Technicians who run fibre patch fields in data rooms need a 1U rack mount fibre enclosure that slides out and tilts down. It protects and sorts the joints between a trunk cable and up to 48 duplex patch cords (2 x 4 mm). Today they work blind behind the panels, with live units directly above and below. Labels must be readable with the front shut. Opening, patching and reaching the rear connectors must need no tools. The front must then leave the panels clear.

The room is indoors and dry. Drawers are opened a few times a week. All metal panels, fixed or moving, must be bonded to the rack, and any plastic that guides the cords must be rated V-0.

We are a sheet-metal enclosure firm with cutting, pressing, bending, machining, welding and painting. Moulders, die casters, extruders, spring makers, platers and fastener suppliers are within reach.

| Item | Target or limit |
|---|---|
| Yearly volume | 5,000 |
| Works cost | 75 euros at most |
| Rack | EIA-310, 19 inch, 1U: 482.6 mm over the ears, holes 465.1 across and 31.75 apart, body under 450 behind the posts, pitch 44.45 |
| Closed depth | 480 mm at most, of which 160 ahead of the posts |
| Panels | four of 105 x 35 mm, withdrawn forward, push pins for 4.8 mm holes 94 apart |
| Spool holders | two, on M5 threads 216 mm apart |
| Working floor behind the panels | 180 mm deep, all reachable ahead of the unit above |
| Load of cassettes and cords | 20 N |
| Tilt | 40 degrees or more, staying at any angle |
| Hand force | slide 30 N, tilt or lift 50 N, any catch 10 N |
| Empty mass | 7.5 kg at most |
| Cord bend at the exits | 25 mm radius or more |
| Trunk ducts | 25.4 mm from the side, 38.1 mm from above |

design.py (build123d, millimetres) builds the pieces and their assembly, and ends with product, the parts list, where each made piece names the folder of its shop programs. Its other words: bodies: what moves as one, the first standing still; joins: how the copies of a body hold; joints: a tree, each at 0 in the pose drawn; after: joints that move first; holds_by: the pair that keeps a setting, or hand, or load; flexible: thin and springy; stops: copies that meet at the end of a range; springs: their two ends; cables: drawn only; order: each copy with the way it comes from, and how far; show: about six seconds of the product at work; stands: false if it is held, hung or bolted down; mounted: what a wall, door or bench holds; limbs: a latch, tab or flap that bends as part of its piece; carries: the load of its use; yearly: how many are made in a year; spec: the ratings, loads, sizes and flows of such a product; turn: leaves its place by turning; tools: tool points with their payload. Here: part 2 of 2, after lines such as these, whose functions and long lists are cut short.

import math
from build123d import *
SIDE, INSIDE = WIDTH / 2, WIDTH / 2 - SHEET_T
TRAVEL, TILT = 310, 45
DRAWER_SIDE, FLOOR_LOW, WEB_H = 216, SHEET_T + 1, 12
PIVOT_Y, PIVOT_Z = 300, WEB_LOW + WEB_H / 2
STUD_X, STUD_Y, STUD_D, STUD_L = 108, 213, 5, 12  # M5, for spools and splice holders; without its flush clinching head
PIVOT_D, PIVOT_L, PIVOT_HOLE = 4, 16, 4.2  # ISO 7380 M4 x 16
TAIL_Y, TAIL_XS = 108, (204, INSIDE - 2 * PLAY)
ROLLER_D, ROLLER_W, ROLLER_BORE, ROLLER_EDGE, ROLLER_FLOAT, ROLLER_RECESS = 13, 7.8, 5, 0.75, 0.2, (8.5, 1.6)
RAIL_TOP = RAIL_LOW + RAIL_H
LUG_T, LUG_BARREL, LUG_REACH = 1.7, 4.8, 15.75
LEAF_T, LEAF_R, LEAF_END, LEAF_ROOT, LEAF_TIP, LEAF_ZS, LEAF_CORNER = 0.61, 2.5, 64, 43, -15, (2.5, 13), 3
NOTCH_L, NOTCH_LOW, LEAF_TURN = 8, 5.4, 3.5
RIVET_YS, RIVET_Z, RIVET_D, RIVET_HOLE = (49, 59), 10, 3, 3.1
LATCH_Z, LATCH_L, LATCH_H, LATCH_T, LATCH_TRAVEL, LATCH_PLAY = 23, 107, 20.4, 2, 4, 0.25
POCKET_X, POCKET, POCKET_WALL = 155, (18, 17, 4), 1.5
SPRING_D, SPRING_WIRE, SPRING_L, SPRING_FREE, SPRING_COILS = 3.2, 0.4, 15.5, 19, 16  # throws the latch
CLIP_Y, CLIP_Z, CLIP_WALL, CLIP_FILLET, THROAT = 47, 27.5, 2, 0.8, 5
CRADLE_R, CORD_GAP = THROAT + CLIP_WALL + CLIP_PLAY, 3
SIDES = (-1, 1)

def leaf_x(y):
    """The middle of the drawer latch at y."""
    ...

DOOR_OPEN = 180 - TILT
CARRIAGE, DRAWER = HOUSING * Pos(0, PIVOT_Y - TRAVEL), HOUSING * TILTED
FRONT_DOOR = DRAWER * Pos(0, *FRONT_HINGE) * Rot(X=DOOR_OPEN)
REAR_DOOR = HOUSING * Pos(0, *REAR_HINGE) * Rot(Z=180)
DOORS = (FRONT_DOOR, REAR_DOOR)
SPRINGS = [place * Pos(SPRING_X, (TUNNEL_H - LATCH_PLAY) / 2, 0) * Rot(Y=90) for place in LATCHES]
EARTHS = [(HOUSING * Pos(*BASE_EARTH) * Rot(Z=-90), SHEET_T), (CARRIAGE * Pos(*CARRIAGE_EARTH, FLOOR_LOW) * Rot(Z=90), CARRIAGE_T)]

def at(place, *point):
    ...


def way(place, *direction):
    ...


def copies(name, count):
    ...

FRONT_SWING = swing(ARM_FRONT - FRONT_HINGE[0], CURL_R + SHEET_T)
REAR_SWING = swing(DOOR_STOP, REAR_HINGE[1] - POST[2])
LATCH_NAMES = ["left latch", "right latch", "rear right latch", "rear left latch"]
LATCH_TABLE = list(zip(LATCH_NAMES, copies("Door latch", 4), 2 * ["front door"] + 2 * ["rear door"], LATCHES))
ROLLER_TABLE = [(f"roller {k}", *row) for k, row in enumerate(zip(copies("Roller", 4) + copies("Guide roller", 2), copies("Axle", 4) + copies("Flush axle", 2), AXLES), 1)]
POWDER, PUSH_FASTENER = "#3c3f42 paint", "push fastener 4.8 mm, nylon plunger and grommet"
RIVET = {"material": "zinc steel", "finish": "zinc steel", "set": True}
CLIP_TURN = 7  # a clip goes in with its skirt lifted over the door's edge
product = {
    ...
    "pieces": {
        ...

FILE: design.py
        "Lock plug": {"bought": "snap-in hole plug for a double-D hole 19 x 16, panel 3", "material": "PA6", "finish": "black plastic", "grams": 0.8},
        "Glide tape": {"bought": "self-adhesive nylon glide tape 12 x 0.5, cut to length with one end skived", "material": "PA6", "finish": "black plastic", "grams": 2.4},
        "Bracket screw": {"bought": "ISO10642 M3x6", "finish": "zinc steel"},
        "Cover screw": {"bought": "ISO10642 M2.5x5", "finish": "blackened steel"},
        "Clinch nut": {"bought": "CLINCH M2.5"},
        "Stop screw": {"bought": "ISO7380 M3x4", "finish": "zinc steel"},

        "Stop nut": {"bought": "ISO4032 M3", "finish": "zinc steel"},
        "Stud": {"bought": "STUD M5x12", "finish": "zinc steel"},
        "Earth stud": {"bought": "STUD M5x12", "finish": "blackened steel"},
        "Ring terminal": {"bought": "bare ring terminal 4 mm2, M5", "material": "copper, tinned", "finish": "tin", "grams": 1.5},
        "Earth nut": {"bought": "serrated flange nut M5, class 8, black zinc plated, DIN 6923", "material": "steel, class 8", "finish": "blackened steel", "grams": 2.1,
                      "threads": [{"male": False, "d": STUD_D, "pitch": 0.8, "from": [0, 0, 0], "to": [0, 0, 5]}]},
        "Rivet": {"bought": "steel rivet 3 x 4 with a rolled end", "grams": 0.26, **RIVET},
        "Axle": {"bought": "steel shoulder rivet 4.8 x 6.6, tail 3.2, rolled over", "grams": 1.5, **RIVET},
        "Flush axle": {"bought": "steel shoulder rivet 4.8 x 3.4, tail 3.2, set flush", "grams": 1, **RIVET},
        "Pivot screw": {"bought": "ISO7380 M4x16", "finish": "blackened steel"},
        "Friction washer": {"bought": "bronze washer 12 x 4.3 x 1, ISO 7093", "material": "phosphor bronze", "finish": "bronze", "grams": 0.87},
        "Conical washer": {"bought": "conical spring washer M4, DIN 6796", "material": "spring steel", "finish": "blackened steel", "grams": 0.39},
        "Lock nut": {"bought": "ISO10511 M4", "finish": "blackened steel"},
        "Grommet": {"bought": PUSH_FASTENER, "material": "PA6", "finish": "black plastic", "grams": 0.15, "flexible": True},
        "Plunger": {"bought": PUSH_FASTENER, "material": "PA6", "finish": "black plastic", "grams": 0.2},
    },
    "bodies": {
        "housing": ["Base-1"],
        "carriage": ["Carriage-1", *copies("Axle", 4), *copies("Flush axle", 2), "Earth stud-2", "Ring terminal-2", "Earth nut-2"],
        **{name: [copy] for name, copy, axle, place in ROLLER_TABLE},
        "drawer": ["Drawer-1", "Left clip-1", "Right clip-1", "Drawer latch-1", *copies("Friction washer", 4), *copies("Conical washer", 4),
                   *[copy for name in ("Pivot plate", "Pivot screw", "Lock nut", "Rivet", "Stud", "Grommet", "Plunger") for copy in copies(name, 2)]],
        "front door": ["Door-1", "Lock plug-1", *copies("Latch spring", 4)[:2]],
        "rear door": ["Door-2", "Lock plug-2", *copies("Latch spring", 4)[2:]],
        **{name: [copy] for name, copy, door, place in LATCH_TABLE},
    },
    "joins": [
        *[[rail, "Base-1", "weld"] for rail in copies("Rail", 2)],  # by laser, in stitches through the wall
        *[[plate, "Drawer-1", "weld"] for plate in copies("Pivot plate", 2)],  # two spots each
        *[[tape, "Base-1", "glue"] for tape in copies("Glide tape", 4)],
        *[[nut, "Base-1", "press"] for nut in copies("Clinch nut", 4)],  # nuts and studs clinch themselves: the sheet flows into a groove
        *[[stud, "Drawer-1", "press"] for stud in copies("Stud", 2)],
        ["Earth stud-1", "Base-1", "press"], ["Earth stud-2", "Carriage-1", "press"],
        *[[axle, "Carriage-1", "stake"] for name, copy, axle, place in ROLLER_TABLE],
        *[[rivet, held, "stake"] for rivet in copies("Rivet", 2) for held in ("Drawer-1", "Drawer latch-1")],
        *[[grommet, "Drawer-1", "snap"] for grommet in copies("Grommet", 2)],
        *[[f"Lock plug-{k}", f"Door-{k}", "snap"] for k in (1, 2)],
        *[[copy, f"Door-{k // 2 + 1}", "snap"] for k, copy in enumerate(copies("Door latch", 4))],
    ],
    "joints": [
        {"name": "slide", "type": "slide", "on": "housing", "moves": "carriage", "at": at(CARRIAGE, 0, 0, PIVOT_Z), "axis": [0, 1, 0], "range": [0, TRAVEL],
         "after": {"tilt": -TILT, "drawer latch": LEAF_TURN}, "holds_by": ["Drawer latch-1", "Stop nut-1"]},
        {"name": "tilt", "type": "hinge", "on": "carriage", "moves": "drawer", "at": at(CARRIAGE, 0, 0, PIVOT_Z), "axis": [1, 0, 0], "range": [-TILT, 0],
         "holds_by": ["Friction washer-1", "Carriage-1"]},
        *[{"name": name, "type": "hinge", "on": "carriage", "moves": name, "at": at(place, 0, 0, ROLLER_W / 2), "axis": way(place, 0, 0, 1)} for name, copy, axle, place in ROLLER_TABLE],
        {"name": "front door", "type": "hinge", "on": "drawer", "moves": "front door", "at": at(FRONT_DOOR, 0, 0, 0), "axis": [1, 0, 0],
         "range": [-DOOR_OPEN, FRONT_SWING - DOOR_OPEN], "after": {name: LATCH_TRAVEL for name in LATCH_NAMES[:2]},
         "holds_by": "hand"},  # open, it hangs; shut, its latches hold it on the clips
        {"name": "rear door", "type": "hinge", "on": "housing", "moves": "rear door", "at": at(REAR_DOOR, 0, 0, 0), "axis": [-1, 0, 0],
         "range": [0, REAR_SWING], "after": {name: LATCH_TRAVEL for name in LATCH_NAMES[2:]}, "holds_by": ["Door latch-3", "Cover-1"]},
        *[{"name": name, "type": "slide", "on": door, "moves": name, "at": at(place, POCKET_X, 0, 0), "axis": way(place, -1, 0, 0), "range": [0, LATCH_TRAVEL]}
          for name, copy, door, place in LATCH_TABLE],
    ],
    "limbs": [{"name": "drawer latch", "of": "Drawer latch-1", "at": at(DRAWER, leaf_x(LEAF_ROOT), LEAF_ROOT, RIVET_Z), "axis": way(DRAWER, 0, 0, 1), "range": [0, LEAF_TURN],
               "box": [[-SIDE - 1, LEAF_TIP - 1, 0], [1 - DRAWER_SIDE, LEAF_ROOT, RAIL_TOP]]}],
    "springs": [{"copy": copy, "from": [door, at(spring, 0, 0, 0)], "to": [name, at(spring, 0, 0, SPRING_L)]}
                for copy, spring, (name, latch, door, place) in zip(copies("Latch spring", 4), SPRINGS, LATCH_TABLE)],
    "cables": [{"d": 3.6, "finish": "black rubber",  # bonding strap, 4 mm2
                "through": [[body, at(place, LUG_REACH, 0, t + LUG_BARREL / 2), way(place, s, 0, 0)] for body, (place, t), s in zip(("housing", "carriage"), EARTHS, (1, -1))]}],
    "stops": [
        {"joint": "tilt", "at": 0, "between": ["Drawer-1", "Carriage-1"]},
        {"joint": "tilt", "at": -TILT, "between": ["Drawer-1", "Carriage-1"]},
        {"joint": "slide", "at": 0, "between": ["Roller-1", "Stop nut-1"]},
        {"joint": "slide", "at": TRAVEL, "between": ["Drawer-1", "Base-1"]},
        {"joint": "front door", "at": -DOOR_OPEN, "between": ["Door-1", "Right clip-1"]},
        {"joint": "rear door", "at": 0, "between": ["Door-2", "Cover-1"]},
    ],
    "order": [
        {"put": ["Base-1"]},
        *[{"put": [f"Rail-{k}"], "from": [-s, 0, 0], "travel": 10} for k, s in enumerate(SIDES, 1)],
        {"put": [*copies("Clinch nut", 4), "Earth stud-1"], "from": [0, 0, -1], "travel": 15},
        {"put": copies("Glide tape", 4), "from": [0, 0, 1], "travel": 10},
        {"group": "carriage", "steps": [
            {"put": ["Carriage-1"]},
            {"put": ["Earth stud-2"], "from": [0, 0, -1], "travel": 15},
            *[{"put": [piece], "from": way(place, 0, 0, 1), "travel": 15} for name, copy, axle, place in ROLLER_TABLE for piece in (copy, axle)]]},
        {"put": ["@carriage"], "from": [0, -1, 0], "travel": TAIL_Y},  # rolled further in, it leaves the stop nuts free for a spanner
        *[{"put": [f"{name}-{k}"], "from": start, "travel": 20} for k, s in enumerate(SIDES, 1) for name, start in (("Stop nut", [0, -1, 0]), ("Stop screw", [s, 0, 0]))],
        {"group": "drawer", "steps": [
            {"put": ["Drawer-1"]},
            *[{"put": [f"Pivot plate-{k}"], "from": [-s, 0, 0], "travel": 15} for k, s in enumerate(SIDES, 1)],
            {"put": copies("Stud", 2), "from": way(DRAWER, 0, 0, -1), "travel": 15},
            {"put": ["Drawer latch-1"], "from": [-1, 0, 0], "travel": 10},
            {"put": copies("Rivet", 2), "from": [-1, 0, 0], "travel": 10}]},
        {"put": ["@drawer"], "from": way(DRAWER, 0, -1, 0), "travel": 30},
        {"put": copies("Friction washer", 4), "from": way(DRAWER, 0, 1, 0), "travel": 20},
        *[{"put": [f"Pivot screw-{k}"], "from": [s, 0, 0], "travel": PIVOT_L} for k, s in enumerate(SIDES, 1)],
        *[{"put": [copy], "from": [-s, 0, 0], "travel": 12} for k, s in enumerate(SIDES, 1) for copy in (f"Conical washer-{2 * k - 1}", f"Conical washer-{2 * k}", f"Lock nut-{k}")],
        *[{"put": copies(name, 2), "from": [0, 0, 1], "travel": 15} for name in ("Ring terminal", "Earth nut")],
        {"put": ["Left bracket-1", "Right bracket-1"], "from": [0, 0, 1], "travel": 50},
        *[{"put": copies("Bracket screw", 4)[1 + s:3 + s], "from": [s, 0, 0], "travel": 10} for s in SIDES],
        *[{"group": f"door {k}", "steps": [
            {"put": [f"Door-{k}"]},
            {"put": [f"Lock plug-{k}"], "from": way(door, 0, -1, 0), "travel": 10},
            {"put": copies("Latch spring", 4)[2 * k - 2:2 * k], "from": way(door, 0, 1, 0), "travel": 10},
            *[{"put": [f"Door latch-{2 * k - 1 + n}"], "from": way(door, s, 0, 0), "travel": LATCH_L + 5} for n, s in enumerate(SIDES)]]} for k, door in enumerate(DOORS, 1)],

        {"put": ["@door 1"], "turn": {"at": at(FRONT_DOOR, 0, 0, 0), "axis": [1, 0, 0], "angle": 90 - DOOR_OPEN}, "path": [way(DRAWER, 0, 0.7, -0.7), way(DRAWER, 0, 5, 0), way(DRAWER, 0, 0, 20)]},
        {"put": ["@door 2"], "turn": {"at": at(REAR_DOOR, 0, 0, 0), "axis": [-1, 0, 0], "angle": 90}, "path": [[0, -0.7, -0.7], [0, -5, 0], [0, 0, 50]]},
        {"put": ["Cover-1"], "from": [0, 0, 1], "travel": 50},
        {"put": copies("Cover screw", 4), "from": [0, 0, 1], "travel": 10},
        {"put": ["Left clip-1", "Right clip-1"], "turn": {"at": at(DRAWER, 0, CLIP_Y, CLIP_Z - CRADLE_R), "axis": [-1, 0, 0], "angle": CLIP_TURN},
         "from": way(DRAWER * Rot(X=-CLIP_TURN), 0, -1, 0), "travel": 90},
        *[{"put": [f"Grommet-{k}", f"Plunger-{k}"], "from": [s, 0, 0], "travel": 12} for k, s in enumerate(SIDES, 1)],
    ],
    "show": [
        {"move": {"tilt": -TILT, "drawer latch": LEAF_TURN}, "seconds": 0.8},
        {"move": {"slide": TRAVEL, "left latch": LATCH_TRAVEL, "right latch": LATCH_TRAVEL}, "seconds": 1.2},
        {"move": {"front door": -DOOR_OPEN, "drawer latch": 0}, "seconds": 0.7},
        {"move": {"left latch": 0, "right latch": 0}, "seconds": 0.4},
        {"move": {"left latch": LATCH_TRAVEL, "right latch": LATCH_TRAVEL}, "seconds": 0.4},
        {"move": {"front door": 0, "drawer latch": LEAF_TURN}, "seconds": 0.7},
        {"move": {"slide": 0, "left latch": 0, "right latch": 0}, "seconds": 1.2},
        {"move": {"tilt": 0, "drawer latch": 0}, "seconds": 0.8},
    ],
    "carries": [{"on": ["Drawer-1"], "newtons": 20}],  # four cassettes and their cords
    "stands": False,
    "mounted": ["Left bracket-1", "Right bracket-1"],
    "spec": {
        "mates": [["Right bracket-1", "rack 19 1U"]],
        # The box stays in the rack. Its drawer is unlatched and pulled out, and the cassettes are swapped in it.
        "swap": {"pull": [0, -1, 0], "grip": "Drawer-1", "release": "drawer latch", "tools": False},
    },
}
